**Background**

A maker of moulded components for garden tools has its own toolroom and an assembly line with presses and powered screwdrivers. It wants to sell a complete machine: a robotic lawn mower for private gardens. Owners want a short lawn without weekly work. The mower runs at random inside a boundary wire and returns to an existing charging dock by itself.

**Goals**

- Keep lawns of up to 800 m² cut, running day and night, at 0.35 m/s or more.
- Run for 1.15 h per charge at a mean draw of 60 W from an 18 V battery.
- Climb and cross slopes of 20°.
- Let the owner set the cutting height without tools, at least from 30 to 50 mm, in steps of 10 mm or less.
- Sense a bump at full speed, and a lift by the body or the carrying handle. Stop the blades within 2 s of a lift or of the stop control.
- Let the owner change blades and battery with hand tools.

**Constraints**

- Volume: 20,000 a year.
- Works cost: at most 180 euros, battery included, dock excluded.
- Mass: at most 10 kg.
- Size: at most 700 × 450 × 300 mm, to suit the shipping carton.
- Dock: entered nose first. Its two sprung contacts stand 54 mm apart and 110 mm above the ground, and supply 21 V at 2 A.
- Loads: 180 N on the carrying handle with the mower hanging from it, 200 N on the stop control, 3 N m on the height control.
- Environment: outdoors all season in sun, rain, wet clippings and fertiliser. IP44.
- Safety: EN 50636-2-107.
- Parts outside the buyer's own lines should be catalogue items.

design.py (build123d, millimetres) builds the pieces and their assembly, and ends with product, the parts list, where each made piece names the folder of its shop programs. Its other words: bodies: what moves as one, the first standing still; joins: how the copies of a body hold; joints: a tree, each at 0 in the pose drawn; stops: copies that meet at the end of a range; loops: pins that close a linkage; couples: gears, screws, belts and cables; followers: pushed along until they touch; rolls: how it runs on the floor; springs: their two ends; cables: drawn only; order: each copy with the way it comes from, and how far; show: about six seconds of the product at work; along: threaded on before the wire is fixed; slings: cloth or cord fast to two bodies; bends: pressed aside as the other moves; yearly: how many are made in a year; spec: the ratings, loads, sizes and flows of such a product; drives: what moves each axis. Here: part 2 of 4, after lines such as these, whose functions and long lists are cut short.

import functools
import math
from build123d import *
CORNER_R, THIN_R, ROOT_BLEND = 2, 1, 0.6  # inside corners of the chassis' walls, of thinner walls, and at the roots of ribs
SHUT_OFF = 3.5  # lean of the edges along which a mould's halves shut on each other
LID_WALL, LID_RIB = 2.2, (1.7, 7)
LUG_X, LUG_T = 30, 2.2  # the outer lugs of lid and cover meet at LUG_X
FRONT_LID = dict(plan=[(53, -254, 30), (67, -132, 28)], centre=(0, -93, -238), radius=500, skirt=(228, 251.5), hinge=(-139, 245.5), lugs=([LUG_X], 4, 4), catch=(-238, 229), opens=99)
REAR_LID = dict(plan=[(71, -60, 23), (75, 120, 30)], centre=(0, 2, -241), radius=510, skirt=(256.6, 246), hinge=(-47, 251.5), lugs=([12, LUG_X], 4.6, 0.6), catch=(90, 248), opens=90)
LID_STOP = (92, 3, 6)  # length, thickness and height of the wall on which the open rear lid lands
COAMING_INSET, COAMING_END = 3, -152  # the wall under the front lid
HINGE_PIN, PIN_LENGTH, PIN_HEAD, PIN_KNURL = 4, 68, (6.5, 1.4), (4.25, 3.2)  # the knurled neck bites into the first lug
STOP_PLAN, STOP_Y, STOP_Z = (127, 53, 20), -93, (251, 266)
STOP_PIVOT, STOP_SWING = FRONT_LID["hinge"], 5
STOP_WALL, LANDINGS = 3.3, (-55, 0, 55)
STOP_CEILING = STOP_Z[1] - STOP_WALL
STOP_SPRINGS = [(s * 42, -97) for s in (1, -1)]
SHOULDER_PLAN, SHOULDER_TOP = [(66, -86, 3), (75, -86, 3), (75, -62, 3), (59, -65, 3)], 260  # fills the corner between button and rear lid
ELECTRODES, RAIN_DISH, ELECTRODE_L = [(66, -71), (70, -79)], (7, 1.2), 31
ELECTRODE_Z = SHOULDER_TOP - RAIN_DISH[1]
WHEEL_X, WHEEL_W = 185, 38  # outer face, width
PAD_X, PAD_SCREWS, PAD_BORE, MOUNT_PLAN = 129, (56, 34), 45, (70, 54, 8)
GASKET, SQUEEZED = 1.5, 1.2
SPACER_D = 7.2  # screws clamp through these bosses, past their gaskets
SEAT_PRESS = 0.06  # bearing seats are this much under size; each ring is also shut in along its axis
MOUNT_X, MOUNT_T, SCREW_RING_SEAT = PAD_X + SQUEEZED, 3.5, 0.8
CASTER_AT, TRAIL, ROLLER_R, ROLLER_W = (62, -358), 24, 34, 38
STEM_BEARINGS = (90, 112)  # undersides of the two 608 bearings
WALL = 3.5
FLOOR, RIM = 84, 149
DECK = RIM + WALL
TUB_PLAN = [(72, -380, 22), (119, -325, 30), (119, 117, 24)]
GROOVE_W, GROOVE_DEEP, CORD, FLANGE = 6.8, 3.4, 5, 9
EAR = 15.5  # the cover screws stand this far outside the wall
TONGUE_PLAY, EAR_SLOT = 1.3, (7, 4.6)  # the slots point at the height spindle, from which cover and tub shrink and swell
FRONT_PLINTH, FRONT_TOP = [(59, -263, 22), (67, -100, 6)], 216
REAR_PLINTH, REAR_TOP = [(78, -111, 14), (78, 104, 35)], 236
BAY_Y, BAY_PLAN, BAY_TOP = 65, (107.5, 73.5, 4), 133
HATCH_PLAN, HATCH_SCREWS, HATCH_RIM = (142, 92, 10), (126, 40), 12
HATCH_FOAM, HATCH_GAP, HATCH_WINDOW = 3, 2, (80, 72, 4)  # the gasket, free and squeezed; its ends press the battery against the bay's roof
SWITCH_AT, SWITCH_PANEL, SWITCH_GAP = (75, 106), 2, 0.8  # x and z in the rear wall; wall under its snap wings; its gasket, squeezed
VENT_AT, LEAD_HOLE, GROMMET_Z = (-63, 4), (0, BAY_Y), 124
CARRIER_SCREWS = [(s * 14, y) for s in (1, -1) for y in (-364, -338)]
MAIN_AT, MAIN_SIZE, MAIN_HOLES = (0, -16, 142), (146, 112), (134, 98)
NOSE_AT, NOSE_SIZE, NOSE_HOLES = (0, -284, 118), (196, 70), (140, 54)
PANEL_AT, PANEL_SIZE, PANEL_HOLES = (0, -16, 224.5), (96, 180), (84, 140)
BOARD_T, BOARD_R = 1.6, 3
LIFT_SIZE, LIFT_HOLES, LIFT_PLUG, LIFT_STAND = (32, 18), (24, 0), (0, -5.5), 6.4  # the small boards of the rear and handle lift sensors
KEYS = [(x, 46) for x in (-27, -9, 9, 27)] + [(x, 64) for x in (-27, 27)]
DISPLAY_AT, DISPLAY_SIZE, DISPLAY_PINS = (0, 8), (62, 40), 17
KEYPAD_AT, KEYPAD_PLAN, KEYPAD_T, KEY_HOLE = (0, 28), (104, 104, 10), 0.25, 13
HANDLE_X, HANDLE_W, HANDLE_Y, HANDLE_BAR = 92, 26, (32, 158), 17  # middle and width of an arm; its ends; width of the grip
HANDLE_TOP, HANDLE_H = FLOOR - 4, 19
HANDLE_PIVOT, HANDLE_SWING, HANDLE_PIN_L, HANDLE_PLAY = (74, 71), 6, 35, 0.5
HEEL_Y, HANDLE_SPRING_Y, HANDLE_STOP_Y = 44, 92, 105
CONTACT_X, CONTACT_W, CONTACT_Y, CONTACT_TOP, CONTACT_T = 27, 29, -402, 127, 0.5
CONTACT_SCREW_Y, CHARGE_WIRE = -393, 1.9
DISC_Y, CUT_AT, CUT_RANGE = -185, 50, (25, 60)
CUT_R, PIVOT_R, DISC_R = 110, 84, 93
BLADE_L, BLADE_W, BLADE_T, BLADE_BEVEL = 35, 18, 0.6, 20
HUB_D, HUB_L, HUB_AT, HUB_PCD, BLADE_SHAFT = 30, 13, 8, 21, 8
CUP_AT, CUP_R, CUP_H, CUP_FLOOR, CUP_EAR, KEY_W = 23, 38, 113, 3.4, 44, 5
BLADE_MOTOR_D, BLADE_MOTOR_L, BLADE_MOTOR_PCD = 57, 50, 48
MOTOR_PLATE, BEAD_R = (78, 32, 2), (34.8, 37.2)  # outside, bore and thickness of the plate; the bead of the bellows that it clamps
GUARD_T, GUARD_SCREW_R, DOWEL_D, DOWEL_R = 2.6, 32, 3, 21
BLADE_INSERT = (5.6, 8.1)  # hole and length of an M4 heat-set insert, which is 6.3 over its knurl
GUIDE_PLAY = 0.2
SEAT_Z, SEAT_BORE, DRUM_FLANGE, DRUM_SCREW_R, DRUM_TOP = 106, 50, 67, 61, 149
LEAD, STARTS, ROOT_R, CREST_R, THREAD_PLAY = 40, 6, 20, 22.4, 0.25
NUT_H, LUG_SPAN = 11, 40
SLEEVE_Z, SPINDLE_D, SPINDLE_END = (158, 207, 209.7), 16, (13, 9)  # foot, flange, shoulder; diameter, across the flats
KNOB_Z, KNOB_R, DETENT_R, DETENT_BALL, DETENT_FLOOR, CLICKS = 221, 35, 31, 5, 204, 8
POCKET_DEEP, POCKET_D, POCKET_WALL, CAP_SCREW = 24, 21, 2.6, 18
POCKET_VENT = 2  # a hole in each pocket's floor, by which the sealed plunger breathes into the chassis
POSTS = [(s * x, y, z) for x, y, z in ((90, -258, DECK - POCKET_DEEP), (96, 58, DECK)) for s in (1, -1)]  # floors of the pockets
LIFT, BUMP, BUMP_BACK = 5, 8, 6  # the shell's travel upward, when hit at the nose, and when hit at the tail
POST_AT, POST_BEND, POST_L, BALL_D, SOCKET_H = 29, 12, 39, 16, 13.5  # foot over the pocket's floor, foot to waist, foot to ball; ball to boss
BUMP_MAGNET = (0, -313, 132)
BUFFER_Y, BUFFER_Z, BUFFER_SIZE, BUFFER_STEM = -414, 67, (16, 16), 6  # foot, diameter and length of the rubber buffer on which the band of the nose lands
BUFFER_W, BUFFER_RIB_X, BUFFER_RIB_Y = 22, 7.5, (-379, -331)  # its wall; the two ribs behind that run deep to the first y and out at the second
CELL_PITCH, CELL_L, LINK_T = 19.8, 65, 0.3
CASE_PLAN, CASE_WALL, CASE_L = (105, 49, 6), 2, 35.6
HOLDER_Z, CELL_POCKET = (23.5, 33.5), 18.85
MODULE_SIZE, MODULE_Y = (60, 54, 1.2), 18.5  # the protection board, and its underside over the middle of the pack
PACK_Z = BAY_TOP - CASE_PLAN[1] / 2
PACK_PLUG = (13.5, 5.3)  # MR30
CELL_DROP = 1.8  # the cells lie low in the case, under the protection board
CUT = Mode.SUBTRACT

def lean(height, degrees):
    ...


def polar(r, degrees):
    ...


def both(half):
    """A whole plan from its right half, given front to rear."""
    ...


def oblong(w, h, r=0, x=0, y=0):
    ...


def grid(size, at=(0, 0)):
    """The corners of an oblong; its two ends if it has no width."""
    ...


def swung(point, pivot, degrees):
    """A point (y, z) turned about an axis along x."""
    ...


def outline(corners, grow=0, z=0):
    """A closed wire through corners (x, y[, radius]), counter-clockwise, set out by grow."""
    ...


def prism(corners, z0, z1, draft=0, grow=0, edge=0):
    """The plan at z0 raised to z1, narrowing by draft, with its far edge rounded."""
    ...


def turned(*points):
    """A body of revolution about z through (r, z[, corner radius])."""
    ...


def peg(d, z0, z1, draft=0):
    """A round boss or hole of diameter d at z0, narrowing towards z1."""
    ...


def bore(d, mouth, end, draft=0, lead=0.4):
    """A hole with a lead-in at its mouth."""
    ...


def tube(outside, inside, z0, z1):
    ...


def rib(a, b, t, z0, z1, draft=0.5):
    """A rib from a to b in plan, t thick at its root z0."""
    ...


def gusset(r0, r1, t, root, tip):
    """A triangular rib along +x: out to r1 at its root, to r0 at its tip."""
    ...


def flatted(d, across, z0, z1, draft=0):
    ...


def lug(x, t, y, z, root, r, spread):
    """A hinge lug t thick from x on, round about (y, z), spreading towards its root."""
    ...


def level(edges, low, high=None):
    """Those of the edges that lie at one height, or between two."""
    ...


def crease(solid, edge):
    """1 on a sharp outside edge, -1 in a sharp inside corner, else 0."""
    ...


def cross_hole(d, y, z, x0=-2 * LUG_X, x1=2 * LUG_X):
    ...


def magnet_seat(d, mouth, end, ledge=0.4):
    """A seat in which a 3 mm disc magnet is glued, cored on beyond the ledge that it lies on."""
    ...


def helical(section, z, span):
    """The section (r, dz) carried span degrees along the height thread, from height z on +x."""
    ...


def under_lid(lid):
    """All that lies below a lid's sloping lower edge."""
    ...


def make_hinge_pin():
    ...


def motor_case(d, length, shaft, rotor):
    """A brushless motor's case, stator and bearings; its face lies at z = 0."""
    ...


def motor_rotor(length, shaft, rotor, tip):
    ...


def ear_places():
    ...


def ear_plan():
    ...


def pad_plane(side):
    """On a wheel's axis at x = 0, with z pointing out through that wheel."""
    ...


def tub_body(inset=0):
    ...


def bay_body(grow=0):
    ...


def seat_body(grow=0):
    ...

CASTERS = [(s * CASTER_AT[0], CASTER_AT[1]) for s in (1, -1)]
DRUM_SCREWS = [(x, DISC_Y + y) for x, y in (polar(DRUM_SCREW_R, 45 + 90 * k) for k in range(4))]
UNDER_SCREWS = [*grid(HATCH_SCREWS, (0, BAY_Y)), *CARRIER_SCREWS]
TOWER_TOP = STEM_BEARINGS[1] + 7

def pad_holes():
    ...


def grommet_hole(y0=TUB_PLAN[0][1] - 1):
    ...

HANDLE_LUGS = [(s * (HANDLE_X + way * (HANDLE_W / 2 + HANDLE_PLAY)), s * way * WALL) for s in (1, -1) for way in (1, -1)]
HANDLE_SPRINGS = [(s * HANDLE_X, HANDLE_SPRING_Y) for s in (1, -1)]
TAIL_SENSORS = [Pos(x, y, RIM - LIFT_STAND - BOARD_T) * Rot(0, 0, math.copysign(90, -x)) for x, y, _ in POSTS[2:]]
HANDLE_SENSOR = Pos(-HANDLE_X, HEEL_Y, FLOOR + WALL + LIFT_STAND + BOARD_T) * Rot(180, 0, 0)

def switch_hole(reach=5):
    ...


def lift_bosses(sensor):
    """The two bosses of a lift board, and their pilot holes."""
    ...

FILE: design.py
def make_tub():
    plan, inside, wall_x = both(TUB_PLAN), FLOOR + WALL, TUB_PLAN[1][0]
    with BuildPart() as tub:
        add(tub_body())
        add(Solid.make_loft([outline(plan, -1, RIM - 7.4), outline(plan, FLANGE - 0.2, RIM - 6.6), outline(plan, FLANGE, RIM)], ruled=True))
        fillet(level(tub.edges(Select.NEW), RIM - 8, RIM - 6), CORNER_R)
        add([pad_plane(side) * peg(52.4, wall_x - WALL, PAD_X, 0.9) for side in (1, -1)])  # pads for the motor mounts
        fillet(tub.edges(Select.NEW), THIN_R)
        for side in (1, -1):
            pad = [*(Pos(x, y) * peg(9.4, wall_x - 2, PAD_X, 1) for x, y in grid(PAD_SCREWS)),
                   *(rib((x * 0.75, y * 0.75), (x, y), 2.4, wall_x - 2, PAD_X) for x, y in grid(PAD_SCREWS))]
            add([pad_plane(side) * solid for solid in pad])
        add(tub_body(WALL), mode=CUT)
        with Locations(*ear_places()):
            add([prism(ear_plan(), RIM, RIM - WALL, 1), peg(9, RIM, RIM - 15, 1), rib((FLANGE - EAR - 1, 0), (-3, 0), 2.2, RIM - 1, RIM - 6.2)])
            add(bore(3.4, RIM, RIM - 12.5, 0.3), mode=CUT)
        add(prism(plan, RIM, RIM - GROOVE_DEEP, 1, GROOVE_W) - prism(plan, RIM, RIM - GROOVE_DEEP, -1), mode=CUT)
        add([bay_body(WALL), seat_body(WALL)])
        fillet(level(tub.edges(Select.NEW), inside), CORNER_R)
        with Locations(*CASTERS):
            add(peg(28.4, inside, TOWER_TOP, 0.6))
            fillet([e for e in level(tub.edges(Select.LAST), inside) if crease(tub.part, e) < 0], THIN_R)
            with PolarLocations(0, 3, 90, 120 * 3):
                add(gusset(13.8, 17, 2, inside, inside + 22))
        ribs = [((-116, -108), (116, -108)), ((-116, -266), (116, -266)), ((0, -108), (0, 26)), *(((s * 56, -347), (s * 56, -266)) for s in (1, -1)), ((-52, -351), (52, -351)),
                ((-116, -32), (116, -32)), *(((s * 82, -266), (s * 82, -32)) for s in (1, -1)),
                *(((s * x, y), (s * 116, y)) for s in (1, -1) for x, y in ((82, DISC_Y), (54, 31), (54, 75)))]
        add([rib(a, b, 2.2, inside - 0.5, inside + 14) for a, b in ribs])
        for at, holes in ((MAIN_AT, MAIN_HOLES), (NOSE_AT, NOSE_HOLES)):
            with Locations(*grid(holes, at)):
                add([peg(6, at[2], at[2] - 10, -0.6), peg(9.6, at[2] - 9.5, inside - 0.5, -0.6)])
                add([bore(2.3, at[2], at[2] - 9.5, 0.3), peg(5.6, at[2] - 11.7, FLOOR, -0.6)], mode=CUT)
        with Locations(*UNDER_SCREWS):
            add(peg(9, inside - 0.5, FLOOR + 14.5, 1))
            add(bore(3.4, FLOOR, FLOOR + 12, 0.3), mode=CUT)
        add([lug(x, t, *HANDLE_PIVOT, FLOOR + 0.5, 5.5, 12) for x, t in HANDLE_LUGS])
        fillet(level(tub.edges(Select.NEW), FLOOR), CORNER_R)
        add(cross_hole(HINGE_PIN + 0.2, *HANDLE_PIVOT, -wall_x, wall_x), mode=CUT)
        with Locations(*HANDLE_SPRINGS):
            add(turned((2, FLOOR + 0.5), (3.8, FLOOR + 0.5), (3.6, FLOOR - 4), (2.1, FLOOR - 4)))
        bosses, pilots = lift_bosses(HANDLE_SENSOR)
        add(bosses)
        add([bay_body(), seat_body(), *pilots], mode=CUT)
        with Locations(*DRUM_SCREWS):
            add(peg(8.6, SEAT_Z - 1, SEAT_Z - 14.5, 1))
            add(bore(3.4, SEAT_Z, SEAT_Z - 12, 0.3), mode=CUT)
        with Locations(*CASTERS):  # seats of a 12 x 22 x 5 lip seal and two 608 bearings
            add([bore(22 - SEAT_PRESS, FLOOR, STEM_BEARINGS[0] + 7), peg(20, STEM_BEARINGS[0], STEM_BEARINGS[1] + 1, 0.5), bore(22 - SEAT_PRESS, TOWER_TOP, STEM_BEARINGS[1])], mode=CUT)
        add([Pos(0, DISC_Y) * peg(2 * SEAT_BORE, SEAT_Z - WALL, SEAT_Z), Pos(LEAD_HOLE) * peg(20, BAY_TOP, BAY_TOP + WALL), grommet_hole(), switch_hole(),
             *(pad_plane(side) * hole for side in (1, -1) for hole in pad_holes())], mode=CUT)
    return tub.part


def make_cover_seal():
    path = outline(both(TUB_PLAN), GROOVE_W / 2)
    with BuildPart() as seal:
        add(Solid.sweep(Face(Wire.make_circle(CORD / 2, Plane(path @ 0, x_dir=(0, 0, 1), z_dir=path % 0))), path))
    return seal.part


def plinths(inset=0):
    foot = RIM - 1 if inset else RIM
    return [prism(both(plan), foot, top - inset, 2, lean(top - foot, 2) - inset, edge=4.5 - inset) for plan, top in ((FRONT_PLINTH, FRONT_TOP), (REAR_PLINTH, REAR_TOP))]


LIDS = [(FRONT_LID, FRONT_TOP), (REAR_LID, REAR_TOP)]
DETENT_AT = (DETENT_R, DISC_Y)
KNOB_TURN = [(CUT_AT - height) * 360 / LEAD for height in CUT_RANGE[::-1]]
WELL_BACK, WELL_KERB = 2.5, 8  # the pillar of the bump magnet meets the front of its well, and clears the back
WELL_D = 16 + 2 * (BUMP_BACK + WELL_BACK)


def cover_pockets(grow=0):
    """The pockets that are cored from above: plungers, bump magnet, detent."""
    cup = lambda d, z0, z1, draft, corner: turned((0, z0 - grow), (d / 2 + grow, z0 - grow, corner), (d / 2 + grow + lean(z1 - z0 + grow, draft), z1), (0, z1))
    guides = [Pos(x, y) * cup(POCKET_D, z, z + POCKET_DEEP, 0.5, 0 if grow else 0.4) for x, y, z in POSTS]  # a plunger's chamfer clears this corner
    well = Pos(0, BUMP_MAGNET[1] + WELL_BACK) * cup(WELL_D, BUMP_MAGNET[2] - 4, DECK + WELL_KERB, 1, THIN_R + grow)
    return [*guides, well, Pos(DETENT_AT) * peg(DETENT_BALL + 0.2 + 1.2 * grow, DETENT_FLOOR - grow, KNOB_Z - 0.4, -0.3)]


def shoulders(hollow=False):
    inset, top, foot = (2.2, ELECTRODE_Z - 3, REAR_TOP - WALL - 0.5) if hollow else (0, SHOULDER_TOP, REAR_TOP - 2)
    left = prism(SHOULDER_PLAN, foot, top, 2, lean(SHOULDER_TOP - foot, 2) - inset, edge=0.6)
    return [left, left.mirror(Plane.YZ)]


def landing(x):
    """A rib on which the pressed button lands."""
    front, rear = (swung((STOP_Y + way * (STOP_PLAN[1] / 2 - 1.5), STOP_Z[0]), STOP_PIVOT, -STOP_SWING) for way in (-1, 1))
    profile = [(front[0] - 1, FRONT_TOP - 3), (rear[0] + 1, FRONT_TOP - 3), rear, front]
    return Plane.YZ * prism(profile, -STOP_PLAN[0], STOP_PLAN[0]) & rib((x, front[0] - 2), (x, rear[0] + 2), 2.8, FRONT_TOP - 3, STOP_Z[0])


def coaming():
    plan, foot, top = both(FRONT_LID["plan"]), FRONT_TOP - 0.5, STOP_Z[0]
    ring = lambda z0, z1, more: prism(plan, z0, z1, 0.6, more - COAMING_INSET) - prism(plan, z0, z1, -0.6, -COAMING_INSET - 2.6 - more)
    wall = (ring(foot, top, 0) + ring(foot - 1, FRONT_TOP, THIN_R + 0.1)).solid()
    wall = wall.fillet(THIN_R, [e for e in level(wall.edges(), FRONT_TOP) if crease(wall, e) < 0])
    return wall & Pos(0, 0, -1) * under_lid(FRONT_LID) & prism(oblong(200, 240, 0, 0, COAMING_END - 120), foot - 1, top, 5)


def lid_stop():
    """The rear lid's front edge swings down, and lands on this wall when the lid stands open."""
    (long, t, high), ((_, y0, _), (_, y1, _)), (front, rear) = LID_STOP, REAR_LID["plan"], REAR_LID["skirt"]
    face, _ = swung((y0 + LID_WALL, front - (front - rear) * LID_WALL / (y1 - y0)), REAR_LID["hinge"], REAR_LID["opens"])
    return rib((-long / 2, face + t / 2), (long / 2, face + t / 2), t, REAR_TOP - 0.5, REAR_TOP + high)


def make_cover():
    plan, ceiling = both(TUB_PLAN), REAR_TOP - WALL
    with BuildPart() as cover:
        add(prism(plan, RIM, DECK, 1, FLANGE))
        with Locations(*ear_places()):
            add(prism(ear_plan(), RIM, DECK, 1))
        with Locations(*(Location((x, y), math.degrees(math.atan2(y - DISC_Y, x))) for x, y, _ in (at.position for at in ear_places()))):
            add(prism(oblong(*EAR_SLOT, EAR_SLOT[1] / 2), DECK, RIM, 0.5, 0.05), mode=CUT)
        add(prism(plan, RIM, RIM - 5, 2, -WALL - TONGUE_PLAY) - prism(plan, RIM, RIM - 5, -2, -WALL - TONGUE_PLAY - 2.2))  # tongue inside the tub's wall
        add(plinths())
        fillet([e for e in cover.edges(Select.NEW) if e.bounding_box().max.Z > FRONT_TOP - 5], CORNER_R + 0.5)
        fillet([e for e in level(cover.edges(), DECK) if crease(cover.part, e) < 0], CORNER_R)
        add([rib((s * 60, y), (s * 124, y), 2, DECK - 0.5, DECK + 7) for s in (1, -1) for y in (-215, -150, -95, -35, 15)])
        add([*shoulders(), lid_stop(), *map(landing, LANDINGS)])
        fillet(cover.edges(Select.NEW), THIN_R)
        add(coaming())
        add(plinths(WALL), mode=CUT)
        add(shoulders(hollow=True), mode=CUT)
        add(cover_pockets(POCKET_WALL))
        fillet(level(cover.edges(Select.NEW), RIM, DECK + 1), THIN_R)
        for x, y, z in POSTS:
            top = z + POCKET_DEEP
            with Locations((x, y + CAP_SCREW), (x, y - CAP_SCREW)):
                add(peg(6.2, top, RIM, -0.6) if top > DECK else peg(6.6, top, top - 11, 1))
                add(bore(2.3, top, top - (22 if top > DECK else 9), 0.3), mode=CUT)
            if top > DECK:
                add([rib((x, y + s * 12), (x, y + s * (CAP_SCREW - 2)), 2, DECK, top) for s in (1, -1)])
        add(cover_pockets(), mode=CUT)
        with Locations(*POSTS):
            add(peg(POCKET_VENT, 0, -WALL, 1), mode=CUT)
        for bosses, pilots in map(lift_bosses, TAIL_SENSORS):
            add(bosses)
            add(pilots, mode=CUT)
        with Locations((0, DISC_Y)):  # bearing of the height spindle, with the seat of a 16 x 2 O-ring
            add(turned((0, SLEEVE_Z[2] + 0.3), (11.8, SLEEVE_Z[2] + 0.3), (12, FRONT_TOP - 1), (10.9, FRONT_TOP), (10.7, KNOB_Z), (0, KNOB_Z)))
            add([peg(SPINDLE_D + 0.3, SLEEVE_Z[2], KNOB_Z), bore(19.3, SLEEVE_Z[2] + 0.3, SLEEVE_Z[2] + 2.9)], mode=CUT)
            with PolarLocations(KNOB_R + 6, CLICKS):  # the height scale, a tick for each 5 mm
                add(prism(oblong(7, 1.4), FRONT_TOP, FRONT_TOP - 0.4, 10), mode=CUT)
        for lid, top in LIDS:
            (places, r, spread), (y, z) = lid["lugs"], lid["catch"]
            add([lug(s * (x + 0.1), s * WALL, *lid["hinge"], top - 0.5, r, spread) for x in places for s in (1, -1)])
            fillet(level(cover.edges(Select.NEW), top), THIN_R)
            add(cross_hole(HINGE_PIN + 0.2, *lid["hinge"], -LUG_X - 5, LUG_X + 5), mode=CUT)
            add(Pos(0, y) * peg(9.2, z, top - 0.5, -1))
            add(Pos(0, y) * magnet_seat(6, z, top, 1), mode=CUT)
        with Locations(*STOP_SPRINGS):
            add(peg(14, REAR_TOP - 0.5, STOP_Z[0], 0.6))
            add(bore(10.4, STOP_Z[0], REAR_TOP, 0.6), mode=CUT)
        (a, b), wide = map(Vector, ELECTRODES), RAIN_DISH[0]
        with Locations(Location((a + b) / 2, math.degrees(math.atan2(b.Y - a.Y, b.X - a.X)))):  # this dish keeps a drop between the electrodes
            add(prism(oblong((b - a).length + wide, wide, wide / 2), SHOULDER_TOP, ELECTRODE_Z, 10), mode=CUT)
        with Locations(*ELECTRODES):
            add(peg(3.2, ceiling, ELECTRODE_Z), mode=CUT)
        with Locations(*grid(PANEL_HOLES, PANEL_AT)):
            add(peg(6.4, ceiling + 0.5, PANEL_AT[2] + BOARD_T, 1))
            add(bore(2.3, PANEL_AT[2] + BOARD_T, ceiling + 2.2, 0.3), mode=CUT)
        with Locations(*KEYS):
            add(peg(KEY_HOLE, ceiling, REAR_TOP), mode=CUT)
        add([prism(oblong(DISPLAY_SIZE[0] - 5, DISPLAY_SIZE[1] - 10, 2, *DISPLAY_AT), ceiling, REAR_TOP), Pos(VENT_AT) * peg(7, ceiling, REAR_TOP)], mode=CUT)
    return cover.part


def make_keypad():
    with BuildPart() as film:
        add(prism(oblong(*KEYPAD_PLAN), 0, KEYPAD_T))
    return film.part


def make_hatch():
    with BuildPart() as hatch:
        add(prism(oblong(*HATCH_PLAN), 0, -WALL, 2))
        add(prism(oblong(*HATCH_PLAN), -WALL, -WALL - HATCH_RIM, 1, -0.13) - prism(oblong(*HATCH_PLAN), -WALL, -WALL - HATCH_RIM, -1, -2.6))
        add([rib((x, -33), (x, 33), 2, 0, HATCH_GAP - 0.5) for x in (-30, 0, 30)])  # these catch the battery in a fall
        with Locations(*grid(HATCH_SCREWS)):
            add(peg(SPACER_D, 0, HATCH_GAP, 2))
            add(peg(4.6, -WALL, HATCH_GAP), mode=CUT)
    return hatch.part


def make_hatch_gasket():
    with BuildPart() as gasket:
        add(prism(oblong(*HATCH_PLAN), 0, HATCH_FOAM))
        add(prism(oblong(*HATCH_WINDOW), 0, HATCH_FOAM), mode=CUT)
        with Locations(*grid(HATCH_SCREWS)):
            add(peg(SPACER_D + 0.4, 0, HATCH_FOAM), mode=CUT)
    return gasket.part


HANDLE_SIDES = (HANDLE_X - HANDLE_W / 2, HANDLE_X + HANDLE_W / 2)


def handle_body(inset=0):
    (front, rear), (inner, outer) = HANDLE_Y, HANDLE_SIDES
    plan = both([(inner, rear - HANDLE_BAR, 10), (inner, front, 9), (outer, front, 9), (outer, rear, 30)])
    return prism(plan, HANDLE_TOP, HANDLE_TOP - HANDLE_H + inset, 2, -inset, edge=5 - inset)


def make_handle():
    """It hangs on two pins. A hand under the grip swings it up against the floor, and draws the magnet in its heel away from a sensor."""
    (inner, outer), rear, low = HANDLE_SIDES, HANDLE_Y[1], HANDLE_TOP - HANDLE_H
    stop_y, stop_z = swung((HANDLE_STOP_Y, FLOOR), HANDLE_PIVOT, -HANDLE_SWING)
    across = lambda s, y, top: rib((s * (inner + 2.5), y), (s * (outer - 2.5), y), 2.4, low + 2, top)
    with BuildPart() as handle:
        add(handle_body())
        add(handle_body(WALL), mode=CUT)
        add([rib((x, rear - HANDLE_BAR + 2), (x, rear - 2), 2, low + 2, HANDLE_TOP - 1) for x in (-50, -17, 17, 50)])
        add([across(s, y, top) for s in (1, -1) for y, top in ((HANDLE_PIVOT[0] - 8, HANDLE_TOP - 1), (stop_y - 1, stop_z))])  # the rear pair lands on the floor
        with Locations((HANDLE_X, HEEL_Y), (-HANDLE_X, HEEL_Y)):  # the heels, on which it rests
            add(peg(9.2, FLOOR, low + 2, -0.6))
            add(magnet_seat(6, FLOOR, low + WALL), mode=CUT)
        with Locations(*HANDLE_SPRINGS):
            add(turned((2, low + 3), (3.8, low + 3), (3.6, low + WALL + 4), (2.1, low + WALL + 4)))
        with Locations(*((s * HANDLE_X, y) for s in (1, -1) for y in (HEEL_Y + 12, HANDLE_PIVOT[0] + 6, HANDLE_STOP_Y + 14))):  # drains
            add(peg(4, low, low + WALL), mode=CUT)
        add(cross_hole(HINGE_PIN + 0.3, *HANDLE_PIVOT, -outer, outer), mode=CUT)
    return handle.part


# ---------------------------------------------------------------- charging contacts
def contact_tower(side, inset=0):
    plan, foot, top = oblong(CONTACT_W + 4, 18, 4.2 if inset else 3, side * CONTACT_X, CONTACT_Y + CONTACT_T + 9), FLOOR - WALL, CONTACT_TOP - inset
    return prism(plan, foot, top, 0.6, lean(top - foot, 0.6) - 0.5 - inset, edge=THIN_R if inset else 0)


BUFFER_LOW = BUFFER_Z - BUFFER_SIZE[0] / 2 - 1


def buffer_hole(y0=BUFFER_Y - 1):
    return Pos(0, 0, BUFFER_Z) * Rot(-90, 0, 0) * peg(BUFFER_STEM, y0, BUFFER_Y + WALL + 1)


def make_contact_carrier():
    base, (knee, end) = FLOOR - WALL, BUFFER_RIB_Y
    fin = Plane.YZ * prism([(BUFFER_Y + 1, BUFFER_LOW), (knee, BUFFER_LOW), (end, base - 2), (end + 0.1, base), (BUFFER_Y + 1, base)], -BUFFER_W, BUFFER_W)
    with BuildPart() as carrier:
        add(prism(both([(47, BUFFER_Y - 0.3, 8), (47, -381, 3), (24, -381, 4), (24, -329, 6)]), base, FLOOR, 1))
        add(rib((-BUFFER_W / 2, BUFFER_Y + WALL / 2), (BUFFER_W / 2, BUFFER_Y + WALL / 2), WALL + 2 * lean(base - BUFFER_Z - BUFFER_SIZE[0] / 2, 0.5), base, BUFFER_LOW))
        add([fin & rib((s * BUFFER_RIB_X, BUFFER_Y), (s * BUFFER_RIB_X, end + 1), 2.6, base + 1, BUFFER_LOW - 1) for s in (1, -1)])
        fillet([e for e in carrier.edges() if BUFFER_Y + WALL - 0.5 < (e @ 0.5).Y < end - 2 and abs((e @ 0.5).X) < BUFFER_W / 2 - 0.5 and crease(carrier.part, e) < 0], ROOT_BLEND)
        add(buffer_hole(), mode=CUT)
        add([contact_tower(s) for s in (1, -1)])
        fillet(level(carrier.edges(Select.NEW), FLOOR), THIN_R)
        add([contact_tower(s, 2.2) for s in (1, -1)], mode=CUT)
        with Locations((CONTACT_X, CONTACT_SCREW_Y), (-CONTACT_X, CONTACT_SCREW_Y)):
            add(peg(6.4, CONTACT_TOP - 1, CONTACT_TOP - 12, 1))
            add(bore(2.3, CONTACT_TOP, CONTACT_TOP - 10, 0.3), mode=CUT)
        add([rib((s * (CONTACT_X - 14), CONTACT_Y - 2.5), (s * (CONTACT_X + 14), CONTACT_Y - 2.5), 2, FLOOR - 0.5, FLOOR + 3, 2) for s in (1, -1)])  # guards the fingers' tips
        with Locations(*CARRIER_SCREWS):
            add(peg(4.6, base, FLOOR), mode=CUT)
    return carrier.part


FINGER_W, FINGER_L, CONTACT_TAB, CONTACT_BEND = 8, 42, 16, 1.5


def make_contact():
    """Three upright fingers from one tab; the origin lies under the tab, on the fingers' back."""
    t, r = CONTACT_T, CONTACT_BEND
    side = [(CONTACT_TAB, 0), (CONTACT_TAB, t), (-t, t, r + t), (-t, -FINGER_L), (0, -FINGER_L), (0, 0, r)]
    gap = (CONTACT_W - 3 * FINGER_W) / 2
    with BuildPart() as contact:
        add(Plane.YZ * prism(side, -CONTACT_W / 2, CONTACT_W / 2))
        add([Plane.XZ * prism(oblong(gap, FINGER_L, gap / 2, s * (FINGER_W + gap) / 2, -FINGER_L / 2 - 4), -1, 1) for s in (1, -1)], mode=CUT)
        add(Pos(0, CONTACT_SCREW_Y - CONTACT_Y - t) * peg(3.3, 0, t), mode=CUT)
    return contact.part


# ---------------------------------------------------------------- cutting unit
DRUM_BORE, TOP_RAIL_W, TOP_RAIL_LAND = CUP_R + 3.5, 1.4, 10


def drum_rail(r, y=0):
    return rib((r, y), (DRUM_BORE + 1.4, y), 2.2, SEAT_Z + SQUEEZED, DRUM_TOP, 0.55)


def top_wedge(r):
    """The plan of an upper rail, carried inward to r. It spreads towards the drum's foot, as the steel that forms the rail's face must."""
    foot, outer = SEAT_Z + SQUEEZED, DRUM_BORE + 1.4
    plan = lambda more: [(r - more, -TOP_RAIL_W / 2 - more), (outer, -TOP_RAIL_W / 2 - more), (outer, TOP_RAIL_W / 2 + more), (r - more, TOP_RAIL_W / 2 + more)]
    return Solid.make_loft([outline(plan(lean(DRUM_TOP - foot, SHUT_OFF)), 0, foot), outline(plan(0), 0, DRUM_TOP)], ruled=True)


def top_rail():
    """A short land at the top, on a ramp that runs out into the wall."""
    r, land = CUP_R + GUIDE_PLAY, DRUM_TOP - TOP_RAIL_LAND
    return top_wedge(CUP_R - 1) - turned((0, SEAT_Z), (DRUM_BORE - 0.3, SEAT_Z), (r + lean(TOP_RAIL_LAND - 2, 0.6), land), (r - lean(2, 0.6), DRUM_TOP), (0, DRUM_TOP))


def make_guide_drum():
    flange, bore_r = SEAT_Z + 3.6, DRUM_BORE
    with BuildPart() as drum:
        add(turned((bore_r, SEAT_Z + SQUEEZED), (56.5, SEAT_Z + SQUEEZED), (56.5, SEAT_Z), (DRUM_FLANGE, SEAT_Z), (DRUM_FLANGE - 0.1, flange), (bore_r + 3, flange, 1),
                   (bore_r + 2.6, DRUM_TOP), (bore_r + 0.4, DRUM_TOP)))
        with PolarLocations(0, 8, 22.5):
            add(gusset(bore_r + 2.4, DRUM_FLANGE - 3, 2, flange, DRUM_TOP - 8))
        fillet([e for e in drum.edges(Select.NEW) if e.length > 10], ROOT_BLEND)
        with PolarLocations(0, 2):  # the cup's keys run between these rails
            add([drum_rail(CUP_R + GUIDE_PLAY / 2, s * (KEY_W / 2 + 1.25)) for s in (1, -1)])
        with Locations(*(Rot(0, 0, angle) for angle in (60, 120, 240, 300))):  # these guide the cup at the drum's foot
            add(drum_rail(CUP_R + GUIDE_PLAY))
        fillet([e for e in drum.edges() if math.hypot((e @ 0.5).X, (e @ 0.5).Y) < bore_r + 1 and crease(drum.part, e) < 0], ROOT_BLEND)
        with PolarLocations(0, 6, 30):  # and these, drafted the other way, at its top
            add(top_rail())
        add(turned((0, DRUM_TOP), (CUP_R + 1.4, DRUM_TOP), (CUP_R, DRUM_TOP - 2), (0, DRUM_TOP - 2)), mode=CUT)  # lead-in
        with PolarLocations(DRUM_SCREW_R, 4, 45):
            add(peg(4.6, SEAT_Z, flange), mode=CUT)
    return drum.part


BELLOWS_FOLDS, BELLOWS_R = 4, (41.5, 49)


def bellows_line():
    top, foot = SEAT_Z - WALL, CUT_AT + CUP_AT + 3
    return [(BELLOWS_R[1 - k % 2], top - (top - foot) * k / (2 * BELLOWS_FOLDS - 1)) for k in range(2 * BELLOWS_FOLDS)]


def make_bellows():
    line, lip, t, (inner, outer) = bellows_line(), CUT_AT + CUP_AT, 2.2, BEAD_R
    with BuildPart() as bellows:
        add(turned((56, SEAT_Z + GASKET), (56, SEAT_Z), (SEAT_BORE - 0.3, SEAT_Z), *((r + 0.7, z) for r, z in line), (BELLOWS_R[0] + 0.7, lip), (inner, lip),
                   (inner, lip + GASKET), (outer - 0.5, lip + GASKET), (outer, lip + 1), (BELLOWS_R[0] + 0.7 - t, lip + 1),  # only this narrow bead is squeezed
                   *((r + 0.7 - t, z) for r, z in line[::-1]), (SEAT_BORE - 0.3 - t, SEAT_Z + GASKET)))
    return bellows.part


EAR_H = CUT_RANGE[0] + CUP_AT + CUP_H - DRUM_TOP  # the cup's ears land on the drum at the lowest cut
PILOT_RING_SEAT = 1.2  # for a 22 x 1.5 O-ring; those of the screws are 4 x 1


MOTOR_SCREWS = [polar(BLADE_MOTOR_PCD / 2, 45 + 90 * k) for k in range(4)]
GUARD_SCREWS = [polar(GUARD_SCREW_R, 90 * k) for k in range(4)]
DOWELS = [(s * DOWEL_R, 0) for s in (1, -1)]  # under the cup they locate plate and guard; one inside it clocks the motor


def cup_room():
    """All that the long core forms: the inside, the floor's holes with the seats of their O-rings, and the ears' pilot holes."""
    sealed = lambda d, seat, deep: peg(d, 0, CUP_FLOOR) + peg(seat, CUP_FLOOR - deep, CUP_FLOOR)
    r = CUP_R - 2.3
    room = turned((0, CUP_FLOOR), (r - lean(CUP_H - CUP_FLOOR, 0.55), CUP_FLOOR, CORNER_R), (r, CUP_H), (0, CUP_H))
    return [room, sealed(22.2, 25.6, PILOT_RING_SEAT), *(Pos(at) * sealed(4.4, 6.4, SCREW_RING_SEAT) for at in MOTOR_SCREWS),
            *(Pos(s * CUP_EAR, 0) * bore(3.4, CUP_H, CUP_H - EAR_H) for s in (1, -1))]


def guard_pilots():
    return [Pos(at) * bore(2.3, 0, 9.5, 0.3) for at in GUARD_SCREWS]


def make_motor_cup():
    with BuildPart() as cup:
        add(turned((0, 0), (BEAD_R[0] - 0.5, 0), (BEAD_R[0] - 0.4, SQUEEZED), (CUP_R - 0.5, SQUEEZED), (CUP_R, SQUEEZED + 0.5), (CUP_R, CUP_H), (0, CUP_H)))
        with PolarLocations(0, 2):
            add([prism(oblong(3, KEY_W, 0, CUP_R + 0.3), 3, CUP_H), Pos(CUP_EAR, 0) * peg(8.6, CUP_H - EAR_H, CUP_H),
                 prism(oblong(4, KEY_W - 2, 0, CUP_EAR - 3.5), CUP_H - EAR_H, CUP_H)])
        add(cup_room(), mode=CUT)
        with PolarLocations(GUARD_SCREW_R, 4):  # blind bosses for the guard's screws
            add(prism([(-3.1, -3.1, 3), (3.8, -3.1), (3.8, 3.1), (-3.1, 3.1, 3)], CUP_FLOOR - 0.5, 11.5, 0.6))
        add(guard_pilots(), mode=CUT)
        add([Pos(at) * peg(DOWEL_D, 0, -MOTOR_PLATE[2] - 2, 1) for at in DOWELS] + [Pos(0, DOWEL_R) * peg(DOWEL_D - 0.1, CUP_FLOOR, CUP_FLOOR + 2.5, 2)])
        add(Plane.XZ * prism(oblong(9, 20, 4, 0, CUP_H), -CUP_R - 1, -CUP_R + 5), mode=CUT)  # way for the motor's lead
    return cup.part


PLATE_HOLES = [*((4.5, at) for at in MOTOR_SCREWS), *((3.3, at) for at in GUARD_SCREWS), *((DOWEL_D + 0.2, at) for at in DOWELS)]


def make_motor_plate():
    """Takes the heads of the motor's screws, spreads their load over the cup's floor and clamps the bellows."""
    outside, inside, t = MOTOR_PLATE
    with BuildPart() as plate:
        add(tube(outside, inside, 0, t))
        add([Pos(at) * peg(d, 0, t) for d, at in PLATE_HOLES], mode=CUT)
    return plate.part


PITCH, FLANK = LEAD / STARTS, 25
NUT_Z = CUT_AT + CUP_AT + CUP_H
LUG_Z = (NUT_H - LEAD * LUG_SPAN / 360) / 2  # where a lug of the nut starts
PITCH_R = (ROOT_R + CREST_R) / 2


def tooth(inner, outer, sense, thin=0):
    """A thread's section between two radii; sense 1 narrows outward."""
    half = lambda r: PITCH / 4 - thin - sense * (r - PITCH_R) * math.tan(math.radians(FLANK))
    return [(inner, -half(inner)), (outer, -half(outer)), (outer, half(outer)), (inner, half(inner))]


def make_nut_ring():
    inside = CREST_R + THREAD_PLAY
    with BuildPart() as ring:
        add(turned((inside, 0), (CUP_R - 4.7, 0), (CUP_R - 4.6, -2), (CUP_R - 2.8, -2), (CUP_R - 2.7, 0), (CUP_R + 1, 0), (CUP_R + 1, WALL), (inside + 2.4, WALL),
                   (inside + 2.2, NUT_H), (inside + 0.12, NUT_H)))
        with PolarLocations(0, 2):
            add(prism([(CUP_R - 2, -11), (CUP_EAR + 5.5, -5, 4), (CUP_EAR + 5.5, 5, 4), (CUP_R - 2, 11)], 0, WALL))
            add(Pos(CUP_EAR, 0) * peg(4.6, 0, WALL), mode=CUT)
        with PolarLocations(0, STARTS):
            add(helical(tooth(ROOT_R + THREAD_PLAY, inside + 0.3, -1, THREAD_PLAY / 2), LUG_Z, LUG_SPAN))
    return ring.part


SPINDLE_TOP = KNOB_Z + 9


def make_sleeve():
    foot, flange, shoulder = SLEEVE_Z
    start = NUT_Z + LUG_Z + PITCH / 2 - LEAD  # a groove lies on each lug of the nut
    with BuildPart() as sleeve:
        add(peg(2 * ROOT_R, start - 4, start + 2 * LEAD))
        for turn in range(3):
            with PolarLocations(0, STARTS, 180 * turn):
                add(helical(tooth(ROOT_R - 0.3, CREST_R, 1), start + turn * LEAD / 2, 180))
        add(peg(4 * ROOT_R, foot, flange), mode=Mode.INTERSECT)
        add(turned((0, flange - 0.1), (ROOT_R - 1, flange - 0.1), (CREST_R + 2.5, flange + 0.06), (CREST_R + 2.4, shoulder), (0, shoulder)))
        add([peg(SPINDLE_D + 0.1, shoulder, KNOB_Z - 0.5, 0.55), flatted(*SPINDLE_END, KNOB_Z - 0.5, SPINDLE_TOP, 0.55)])
        add([sleeve_room(), bore(2.8, SPINDLE_TOP, SPINDLE_TOP - 8, 0.3)], mode=CUT)
    return sleeve.part


def sleeve_room():
    foot, flange, _ = SLEEVE_Z
    return turned((0, foot), (ROOT_R - 1.6, foot), (ROOT_R - 2.1, flange, 1), (5.6, flange), (5.4, KNOB_Z - 3), (2.6, KNOB_Z - 3), (2.4, KNOB_Z - 1), (0, KNOB_Z - 1))


def make_knob():
    plate, top, bar = KNOB_Z + 2.6, KNOB_Z + 16, oblong(27, 56, 13)
    with BuildPart() as knob:
        add(turned((0, KNOB_Z), (KNOB_R, KNOB_Z), (KNOB_R - 0.1, plate + 0.4, 1), (0, plate + 0.4)))
        add(prism([(-4, -KNOB_R + 2), (0, -KNOB_R - 4, 0.8), (4, -KNOB_R + 2)], KNOB_Z, plate, 2))  # pointer
        add(prism(bar, plate, top, 4, edge=3))
        fillet(knob.edges(Select.NEW), THIN_R)
        add(prism(bar, KNOB_Z, top - 2.2, 4, -2, edge=THIN_R), mode=CUT)
        add(peg(18, KNOB_Z, top - 2, -0.6))
        fillet(level(knob.edges(Select.NEW), top - 2.2), ROOT_BLEND)
        add([rib((0, s * 8), (0, s * 26.5), 1.6, top - 2, KNOB_Z + 1) for s in (1, -1)])
        add([flatted(*(size + 0.2 for size in SPINDLE_END), KNOB_Z, SPINDLE_TOP, 0.55), peg(3.9, SPINDLE_TOP, top), peg(9, top, SPINDLE_TOP + 2.5, 2)], mode=CUT)
        with PolarLocations(DETENT_R, CLICKS):
            add(turned((0, KNOB_Z), (2.3, KNOB_Z), (0.9, KNOB_Z + 1.3), (0, KNOB_Z + 1.3)), mode=CUT)
    return knob.part


def make_blade_motor():
    with BuildPart() as motor:
        add(motor_case(BLADE_MOTOR_D, BLADE_MOTOR_L, BLADE_SHAFT, 28))
        add(tube(22, BLADE_SHAFT + 0.06, 0, 2))
        with Locations(*MOTOR_SCREWS):
            add(peg(4, 0, -9), mode=CUT)
        add(Pos(0, -DOWEL_R) * peg(DOWEL_D, 0, -3), mode=CUT)  # locating hole
    return motor.part


SHAFT_FLAT = 3.5  # from the axis


def make_blade_rotor():
    tip = CUP_AT + CUP_FLOOR - HUB_AT + 2
    with BuildPart() as rotor:
        add(motor_rotor(BLADE_MOTOR_L, BLADE_SHAFT, 28, tip))
        add(prism(oblong(2, BLADE_SHAFT, 0, SHAFT_FLAT + 1), 6, tip - 4), mode=CUT)
    return rotor.part


HUB_SPIGOT, HUB_SET_Z = (12, 2.5), 7.5

def make_hub():
    (spigot, long), r, hole = HUB_SPIGOT, HUB_D / 2, BLADE_SHAFT / 2
    with BuildPart() as hub:
        add(turned((hole + 0.3, -long), (spigot / 2 - 0.5, -long), (spigot / 2, 0.5 - long), (spigot / 2, 0), (r - 0.5, 0), (r, 0.5), (r, HUB_L - 0.5), (r - 0.5, HUB_L),
                   (hole + 0.3, HUB_L), (hole, HUB_L - 0.3), (hole, 0.3 - long)))
        with PolarLocations(HUB_PCD / 2, 3):
            add(peg(4, 0, HUB_L), mode=CUT)
        add(cross_hole(4, 0, HUB_SET_Z, -r, 0), mode=CUT)
    return hub.part


DISC_UNDER = BLADE_T + 0.5  # the pivot screws' shoulders bear here


def make_blade_disc():
    under, centre, (hole, long) = DISC_UNDER, HUB_AT - WALL, BLADE_INSERT
    with BuildPart() as disc:
        add(turned((HUB_SPIGOT[0] / 2 + 0.1, centre), (32, centre, 8), (62, under, 8), (DISC_R, under), (DISC_R - 0.2, under + 5, 0.8), (DISC_R - 2.2, under + 5),
                   (DISC_R - 2.4, under + WALL),
                   (62, under + WALL, 8), (32, HUB_AT, 8), (HUB_SPIGOT[0] / 2 + 0.1, HUB_AT)))
        with PolarLocations(PIVOT_R, 3, 60):  # for M4 inserts
            add(peg(2 * hole + 0.6, under + 1, under + long + 3, 1))
            add(peg(hole, under, under + long + 1), mode=CUT)
        with PolarLocations(HUB_PCD / 2, 3):
            add(peg(4.5, centre, HUB_AT), mode=CUT)
    return disc.part


BLADE_HOLE, BLADE_TAIL = 6.2, BLADE_L - (CUT_R - PIVOT_R)


def make_blade():
    run = BLADE_T / math.tan(math.radians(BLADE_BEVEL))
    section = [(-BLADE_W / 2, 0), (BLADE_W / 2, 0), (BLADE_W / 2 - run, BLADE_T), (run - BLADE_W / 2, BLADE_T)]
    with BuildPart() as blade:
        add(Plane.YZ * prism(section, -BLADE_TAIL, BLADE_L - BLADE_TAIL))
        add(peg(BLADE_HOLE, 0, BLADE_T), mode=CUT)
    return blade.part


PIVOT_HEAD, PIVOT_THREAD, PIVOT_SOCKET = (10, 3), 6.5, (3, 2)
PIVOT_NECK, THREAD_START = 3.1, -DISC_UNDER - 1  # a relief under the shoulder


def make_pivot_screw():
    """Shoulder screw; the head lies above z = 0."""
    (d, high), (across, deep) = PIVOT_HEAD, PIVOT_SOCKET
    with BuildPart() as screw:
        add(turned((0, high), (d / 2, high, 1.2), (d / 2, 0), (3, 0), (3, -DISC_UNDER), (PIVOT_NECK / 2, -DISC_UNDER), (PIVOT_NECK / 2, THREAD_START), (2, THREAD_START),
                   (2, -DISC_UNDER - PIVOT_THREAD), (0, -DISC_UNDER - PIVOT_THREAD)))
        add(prism([polar(across / math.sqrt(3), 60 * k) for k in range(6)], high - deep, high), mode=CUT)
    return screw.part


GUARD_R, GUARD_TOP = CUT_R + 9, CUP_AT - MOTOR_PLATE[2]


def make_guard():
    top, t = GUARD_TOP, GUARD_T
    with BuildPart() as guard:
        add(turned((16, top), (GUARD_R - 5, top, 9), (GUARD_R - 0.05, 0), (GUARD_R, -2), (GUARD_R - t + 0.2, -2), (GUARD_R - 5 - t + 0.5, top - t, 6.4), (18, top - t),
                   (17.8, HUB_AT + 2), (16.2, HUB_AT + 2)))
        with PolarLocations(0, 8, 22.5):
            add(rib((17.2, 0), (GUARD_R - 9, 0), 1.8, top - t + 0.5, top - t - 3.5, 1))
        add([Pos(at) * peg(9 if at in MOTOR_SCREWS else d, top - t, top) for d, at in PLATE_HOLES], mode=CUT)  # the motor's screw heads lie free in it
    return guard.part


# ---------------------------------------------------------------- shell posts: z up from a pocket's floor
CAP_COLLAR, PLUNGER_D, PLUNGER_FOOT = 6, 10, 2.5
GATE_FLAT = 9.6  # from the plunger's axis; the gate's vestige on this flat stays clear of the pocket
CAP_TOP, CAP_RING, CAP_RING_SEAT = POCKET_DEEP + 3, (22, 1.5), 1.2  # an O-ring seals the cap on its pocket
POST_R, BOOT_SEAT_R, BOOT_CUFF, BOOT_FOLD, BOOT_WALL, BOOT_STRETCH = 9, 11.2, 2.6, (15.6, 4.4), 0.9, 0.6  # the fold's radius and height


def spigot_line():
    return [(4, POST_AT), (4, POST_AT + 4), (4.6, POST_AT + 4.4), (3.4, POST_AT + 8), (0, POST_AT + 8)]


def make_plunger():
    stop = POCKET_DEEP - CAP_COLLAR - LIFT
    with BuildPart() as plunger:
        add(turned((0, 0), (POCKET_D / 2 - 0.6, 0), (POCKET_D / 2 - 0.2, 0.4), (POCKET_D / 2 - 0.2, PLUNGER_FOOT - 0.15), (6.1, PLUNGER_FOOT + 0.05), (6.1, stop),
                   (PLUNGER_D / 2, stop), (PLUNGER_D / 2, POST_AT), *spigot_line()))
        add(magnet_seat(6, 0, POST_AT + 6), mode=CUT)
        add(prism([(GATE_FLAT, 0), (GATE_FLAT - lean(6, 1), -6), (POCKET_D, 0), (GATE_FLAT - lean(6, 1), 6)], 0, PLUNGER_FOOT + 1), mode=CUT)
    return plunger.part


def make_post_cap():
    top, groove = CAP_TOP, CAP_RING[0] / 2
    with BuildPart() as cap:
        add(prism([(14, 0, 12), (0, CAP_SCREW + 8, 4.5), (-14, 0, 12), (0, -CAP_SCREW - 8, 4.5)], POCKET_DEEP, top, 0.5, 2.2))
        add(peg(14, POCKET_DEEP, POCKET_DEEP - CAP_COLLAR, 1))
        add(tube(2 * BOOT_SEAT_R, 2 * BOOT_SEAT_R - 2.6, top, top + BOOT_CUFF))
        add([bore(PLUNGER_D + 0.5, POCKET_DEEP - CAP_COLLAR, top, 0.6, 0.3), tube(2 * groove + 4, 2 * groove, POCKET_DEEP, POCKET_DEEP + CAP_RING_SEAT)], mode=CUT)
        with Locations((0, CAP_SCREW), (0, -CAP_SCREW)):
            add(peg(3.3, POCKET_DEEP, top), mode=CUT)
    return cap.part


def boot_inside():
    (bulge, high), low, neck = BOOT_FOLD, CAP_TOP + BOOT_CUFF, POST_R - BOOT_STRETCH
    return [(BOOT_SEAT_R - BOOT_STRETCH, CAP_TOP), (BOOT_SEAT_R - BOOT_STRETCH, low + 0.7), (bulge - BOOT_WALL, low + high / 2 - 0.2), (bulge - BOOT_WALL, low + high / 2 + 0.2),
            (neck, low + high - 0.7), (neck, low + high + BOOT_CUFF)]


def make_post_boot():
    """Stretched over the cap's collar and the foot of the post, it keeps rain and silt off the plunger. Its rubber is 40 Shore A, so that it follows the lift."""
    inside, t = boot_inside(), BOOT_WALL
    outside = [(r + t + more, z + rise) for (r, z), more, rise in zip(inside, (0.6, 0.6, 0, 0, 0.6, 0.6), (0, -0.5, -0.6, 0.7, 0.6, 0))]
    with BuildPart() as boot:
        add(turned(*outside, *inside[::-1]))
    return boot.part


def make_shell_post():
    ball = POST_AT + POST_L
    folds = [(r, POST_AT + 11 + 2 * k, 0.8) for k, r in enumerate((7, 8.5, 6.8, 8.2, 6.5, 7.8))]
    with BuildPart() as post:
        add(turned(*spigot_line()[::-1], (POST_R, POST_AT, 1), (POST_R, POST_AT + 9, 1), *folds, (5.5, ball - 14, 2), (5.5, ball), (0, ball)))
        add(Pos(0, 0, ball) * Solid.make_sphere(BALL_D / 2))
    return post.part


SOCKET_MOUTH, SOCKET_BARB, HOOK_Z, HOOK_SPAN = -6.5, 0.8, -3.7, 50


def socket_window():
    inside, half = BALL_D / 2 - SOCKET_BARB - 0.1, HOOK_SPAN / 2 + 1
    plan = [polar(inside, -half), polar(BALL_D, -half), polar(BALL_D, half), polar(inside, half), (inside / math.cos(math.radians(half)), 0, inside - 0.5)]
    return prism(plan, HOOK_Z, SOCKET_H, -SHUT_OFF)


def make_socket():
    """z up from the ball's centre. Four hooks, each under a window, squeeze the rubber ball as it passes."""
    r = BALL_D / 2
    with BuildPart() as socket:
        add(turned((1.95, SOCKET_H), (5.8, SOCKET_H, 1), (6, 8.2), (r + 1.9, 4.3), (r + 2.2, SOCKET_MOUTH), (r + 0.4, SOCKET_MOUTH), (r + 0.15, -2),
                   (r + 0.05, r * math.sqrt(2) - r - 0.05), (3.8, r * math.sqrt(2) - 3.8), (3.7, SOCKET_H - 2.2), (1.95, SOCKET_H - 2.2)))
        hook = [(r + 0.4, SOCKET_MOUTH), (r + 1, SOCKET_MOUTH), (r + 1, -2), (r + 0.15, -2), (r - SOCKET_BARB, HOOK_Z)]
        with PolarLocations(0, 4, -HOOK_SPAN / 2):
            add(Solid.revolve(Plane.XZ * Face(outline(hook)), HOOK_SPAN, Axis.Z))
        with PolarLocations(0, 4):
            add(socket_window().split(Plane.XY.offset(-2)), mode=CUT)
    return socket.part


# ---------------------------------------------------------------- battery: z along the cells
CELLS = [((k - 2) * CELL_PITCH, s * CELL_PITCH / 2 - CELL_DROP) for k in range(5) for s in (1, -1)]
LINK_W, LINK_TAB = 12, 6  # the end links stand higher, for the wires of the two poles
CASE_ROOM = CASE_L - CASE_WALL
VALLEYS, TAP_Y, POLE_Y = [(k - 1.5) * CELL_PITCH for k in range(4)], 15.5, 19.8  # where the balancing taps and the poles' wires pass the holders


def plug_notch(beyond=1):
    return prism(oblong(PACK_PLUG[0] + 1, 3 + beyond, 0, 0, CASE_PLAN[1] / 2 + (beyond - 3) / 2), -2, PACK_PLUG[1] / 2 + 0.3)


def make_case_half():
    plan = oblong(*CASE_PLAN)
    with BuildPart() as half:
        add(prism(plan, 0, CASE_L, 0.5, edge=3))
        add(prism(plan, 0, CASE_ROOM, 0.5, -CASE_WALL, edge=1), mode=CUT)
        side = lambda s, gap: prism(oblong(*CASE_PLAN[:2], 0, s * (CASE_PLAN[0] / 2 + gap)), -2, 2)
        add((prism(plan, 0, -1.5, 0, -1.1) - prism(plan, 0, -1.5, 0, -CASE_WALL)) & side(1, 5))  # tongue and step locate the halves for welding
        add(prism(plan, 0, 1.7, 0, -1) & side(-1, 4.5), mode=CUT)
        add(plug_notch(), mode=CUT)
    return half.part


def holder_cores():
    """All that is cored from the cells' side: their pockets, the slot for the protection board, and the ways of its wires."""
    (low, top), (wide, long, t) = HOLDER_Z, MODULE_SIZE
    slot = lambda w, h, x, y, end: prism(oblong(w, h, 0, x, y), low, end, 0.5)
    holes = [*((x, y, d) for x in VALLEYS for y, d in ((TAP_Y, 3.8), (-CELL_DROP, 6.6), (-TAP_Y - 2 * CELL_DROP, 3.6))), *((s * (2 * CELL_PITCH + 7.6), -CELL_DROP, 3.4) for s in (1, -1))]
    return [*(Pos(at) * peg(CELL_POCKET, low, CELL_L / 2, 0.65) for at in CELLS), *(Pos(x, y) * peg(d, low, top, 0.65) for x, y, d in holes),
            slot(wide + 0.4, t + 0.3, 0, MODULE_Y + t / 2 + 0.1, long / 2 + 0.1), slot(wide - 4, t + 0.3, 0, MODULE_Y + t / 2 + 0.1, top),
            *(slot(LINK_W, 2.6, s * 2 * CELL_PITCH, POLE_Y, top) for s in (1, -1))]


def make_cell_holder():
    """One at each end. It spaces the cells and bears them in the case; its lips hold their ends, and the links lie between the lips."""
    (low, top), end = HOLDER_Z, CELL_L / 2
    with BuildPart() as holder:
        add(prism(oblong(*CASE_PLAN), low, top, 0.5, -CASE_WALL - 0.1 - lean(low, 0.5), edge=0.9))
        add(holder_cores(), mode=CUT)
        add(prism(oblong(CASE_PLAN[0], CELL_PITCH + LINK_W + 0.8, 0, 0, -CELL_DROP), end, top), mode=CUT)
        add([prism(oblong(2 * LINK_W, CELL_PITCH, 0, s * (2 * CELL_PITCH + LINK_W / 2 - 0.4), POLE_Y), end, top) for s in (1, -1)], mode=CUT)
    return holder.part


def make_cell_link():
    side = CELL_PITCH + LINK_W
    with BuildPart() as link:
        add(prism(oblong(side, side, 4), 0, LINK_T))
        add(peg(10, 0, LINK_T), mode=CUT)
    return link.part


def make_end_link():
    with BuildPart() as link:
        add(prism(oblong(LINK_W, CELL_PITCH + LINK_W + LINK_TAB, 4, 0, LINK_TAB / 2), 0, LINK_T))
        add(peg(3, 0, LINK_T), mode=CUT)
    return link.part


# ---------------------------------------------------------------- boards
def bare_board(size, holes):
    with BuildPart() as board:
        add(prism(oblong(*size, BOARD_R), 0, BOARD_T))
        with Locations(*grid(holes)):
            add(peg(3.2, 0, BOARD_T), mode=CUT)
    return board.part


def make_main_board():
    return bare_board(MAIN_SIZE, MAIN_HOLES)


def make_boundary_board():
    return bare_board(NOSE_SIZE, NOSE_HOLES)


def make_panel_board():
    return bare_board(PANEL_SIZE, PANEL_HOLES)


def make_lift_board():
    return bare_board(LIFT_SIZE, LIFT_HOLES)


# ---------------------------------------------------------------- springs and standard parts
# wire, outside, active coils, free length, fitted length
DETENT_SEAT = 1.1  # how far the ball enters a dimple
SPRINGS = {
    "Lift spring": (1, 16.6, 5, 32, POCKET_DEEP - PLUNGER_FOOT),
    "Stop spring": (0.7, 9.5, 9, 37, STOP_CEILING - REAR_TOP),
    "Handle spring": (0.8, 9.5, 6, 28, FLOOR - (HANDLE_TOP - HANDLE_H + WALL)),
    "Detent spring": (0.6, 4.6, 9, 18.5, KNOB_Z + DETENT_SEAT - DETENT_BALL - DETENT_FLOOR + 0.7),
}


def make_spring(name):
    wire, outside, _, _, fitted = SPRINGS[name]
    with BuildPart() as spring:
        add(tube(outside, outside - 2 * wire, 0, fitted))
    return spring.part


def screw(d, length, head, high, tip, recess="cross"):
    with BuildPart() as part:
        crown = [(head / 2, high * 0.5), (head * 0.31, high)] if recess == "cross" else [(head / 2, high)]
        add(turned((0, -length), (d * (0.1 if tip > d / 2 else 0.39), -length), (d / 2, tip - length), (d / 2, 0), (head / 2, 0), *crown, (0, high)))
        if recess == "cross":
            add([prism(oblong(*size), high, high * 0.4) for size in ((d, d / 5), (d / 5, d))], mode=CUT)
        else:
            add(prism([polar(d * 0.48, 60 * k) for k in range(6)], high * 0.4, high), mode=CUT)
    return part.part


def tapping(d, length):
    return screw(d, length, round(1.9 * d, 1), 0.83 * d, 0.8 * d)


def plain(*solids, less=()):
    with BuildPart() as part:
        add(list(solids))
        if less:
            add(list(less), mode=CUT)
    return part.part


def e_clip(groove, outside, t):
    return plain(tube(outside, groove, 0, t), less=[prism(oblong(outside, groove * 0.85, 0, outside / 2), 0, t)])


def o_ring(inside, cord):
    return plain(Solid.make_torus((inside + cord) / 2, cord / 2))


def magnet(d):
    return plain(turned((0, 0), (d / 2 - 0.15, 0), (d / 2, 0.2), (d / 2, 2.8), (d / 2 - 0.15, 3), (0, 3)))


# ---------------------------------------------------------------- places
FLIP = Rot(180, 0, 0)
SIDES = (1, -1)  # the mower's left, then its right
MOUNTS = [pad_plane(s).location * Pos(0, 0, MOUNT_X) for s in SIDES]
WHEELS = [pad_plane(s).location * Pos(0, 0, WHEEL_X) for s in SIDES]
STEMS = [Pos(at) for at in CASTERS]
ROLLERS = [stem * Pos(0, -TRAIL, ROLLER_R) * Rot(0, 90, 0) for stem in STEMS]
CENTRE, CUTTER = Pos(0, DISC_Y), Pos(0, DISC_Y, CUT_AT)
BLADES = [CUTTER * Rot(0, 0, 60 + 120 * k) * Pos(PIVOT_R, 0) for k in range(3)]
PLUNGERS = [Pos(at) for at in POSTS]
SOCKETS = [at * Pos(0, 0, POST_AT + POST_L) for at in PLUNGERS]
PACK = Pos(0, BAY_Y, PACK_Z) * Rot(90, 0, 0)
HATCH = Pos(0, BAY_Y, FLOOR - HATCH_GAP)
HINGES = [Pos(-LUG_X - 0.1 - WALL, *lid["hinge"]) * Rot(0, -90, 0) for lid, _ in LIDS]
HANDLE_PINS = [Pos(x + t, *HANDLE_PIVOT) * Rot(0, math.copysign(90, x), 0) for x, t in HANDLE_LUGS[::2]]
LIFT_BOARDS = [*TAIL_SENSORS, HANDLE_SENSOR]
CELL_PLACES = [PACK * Pos(x, y) * Rot(180 * (k // 2 % 2), 0, 0) * Pos(0, 0, -CELL_L / 2) for k, (x, y) in enumerate(CELLS)]
MOTOR_SEAT = CUTTER * Pos(0, 0, CUP_AT + CUP_FLOOR)
CONTACTS = [Pos(s * CONTACT_X, CONTACT_Y + CONTACT_T, CONTACT_TOP) for s in SIDES]
TERMINALS = [Pos(s * CONTACT_X, CONTACT_SCREW_Y, CONTACT_TOP + CONTACT_T) for s in SIDES]
BALL_Z = KNOB_Z + DETENT_SEAT - DETENT_BALL / 2
LINK_Z = CELL_L / 2
DISPLAY_Z = PANEL_AT[2] + BOARD_T
MODULE_Z = PACK_Z + MODULE_Y
PLUG_TOP = MODULE_Z + 21
SOCKET_END = ELECTRODE_Z - ELECTRODE_L - 5  # the crimp barrel of a socket on a rain electrode

if __name__ == "__main__":
    longer_screw, long_screw, middle_screw, short_screw = tapping(4.2, 16), tapping(4.2, 13), tapping(3.5, 9.5), tapping(2.9, 9.5)
    small_magnet, large_magnet, hinge_pin = magnet(6), magnet(12), make_hinge_pin()
    lip_seal = plain(turned((5.75, 0), (11.12, 0), (11.12, 5), (9.5, 5), (9.5, 1.5), (7.5, 1.5), (7.5, 4), (5.75, 4)))
    cell = plain(turned((0, 0), (8.8, 0), (9.2, 0.5), (9.2, 63.3), (8.8, 63.8), (3.3, 63.8), (3.3, CELL_L), (0, CELL_L)))
    nut = plain(prism([polar(7.5, 60 * k) for k in range(6)], 0, 6.8), turned((0, 6.8), (6.1, 6.8), (5.2, 9.2), (0, 9.2)), less=[peg(8, 0, 9.2)])
    switch = plain(prism(oblong(7.8, 4.8), -17.1, -11), prism(oblong(19, 12.7), -11, 0), prism(oblong(21, 15), 0, 2), Plane.XZ * prism([(-8.3, 2), (8.3, 2), (8.3, 5.1), (-8.3, 3.1)], -5, 5),
                   Plane.XZ * prism(both([(9.4, -9), (10.2, -SWITCH_GAP - SWITCH_PANEL)]), -4, 4))
    grommet = plain(turned((0, -2), (7, -2, 0.8), (7, 0), (5.5, 0), (5.5, WALL), (6.4, WALL), (4.6, WALL + 3), (0, WALL + 3)), less=[Pos(s * 1.6, 0) * peg(CHARGE_WIRE, -2, WALL + 3) for s in SIDES])
    terminal = plain(peg(6, 0, 0.8), prism(oblong(9, 3.2, 0, 5.5), 0, 0.8), Pos(0, 0, 1.6) * Rot(0, 90, 0) * peg(3.2, 6, 11), less=[peg(3.2, 0, 0.8)])
    (d, long), stem_r = BUFFER_SIZE, BUFFER_STEM / 2
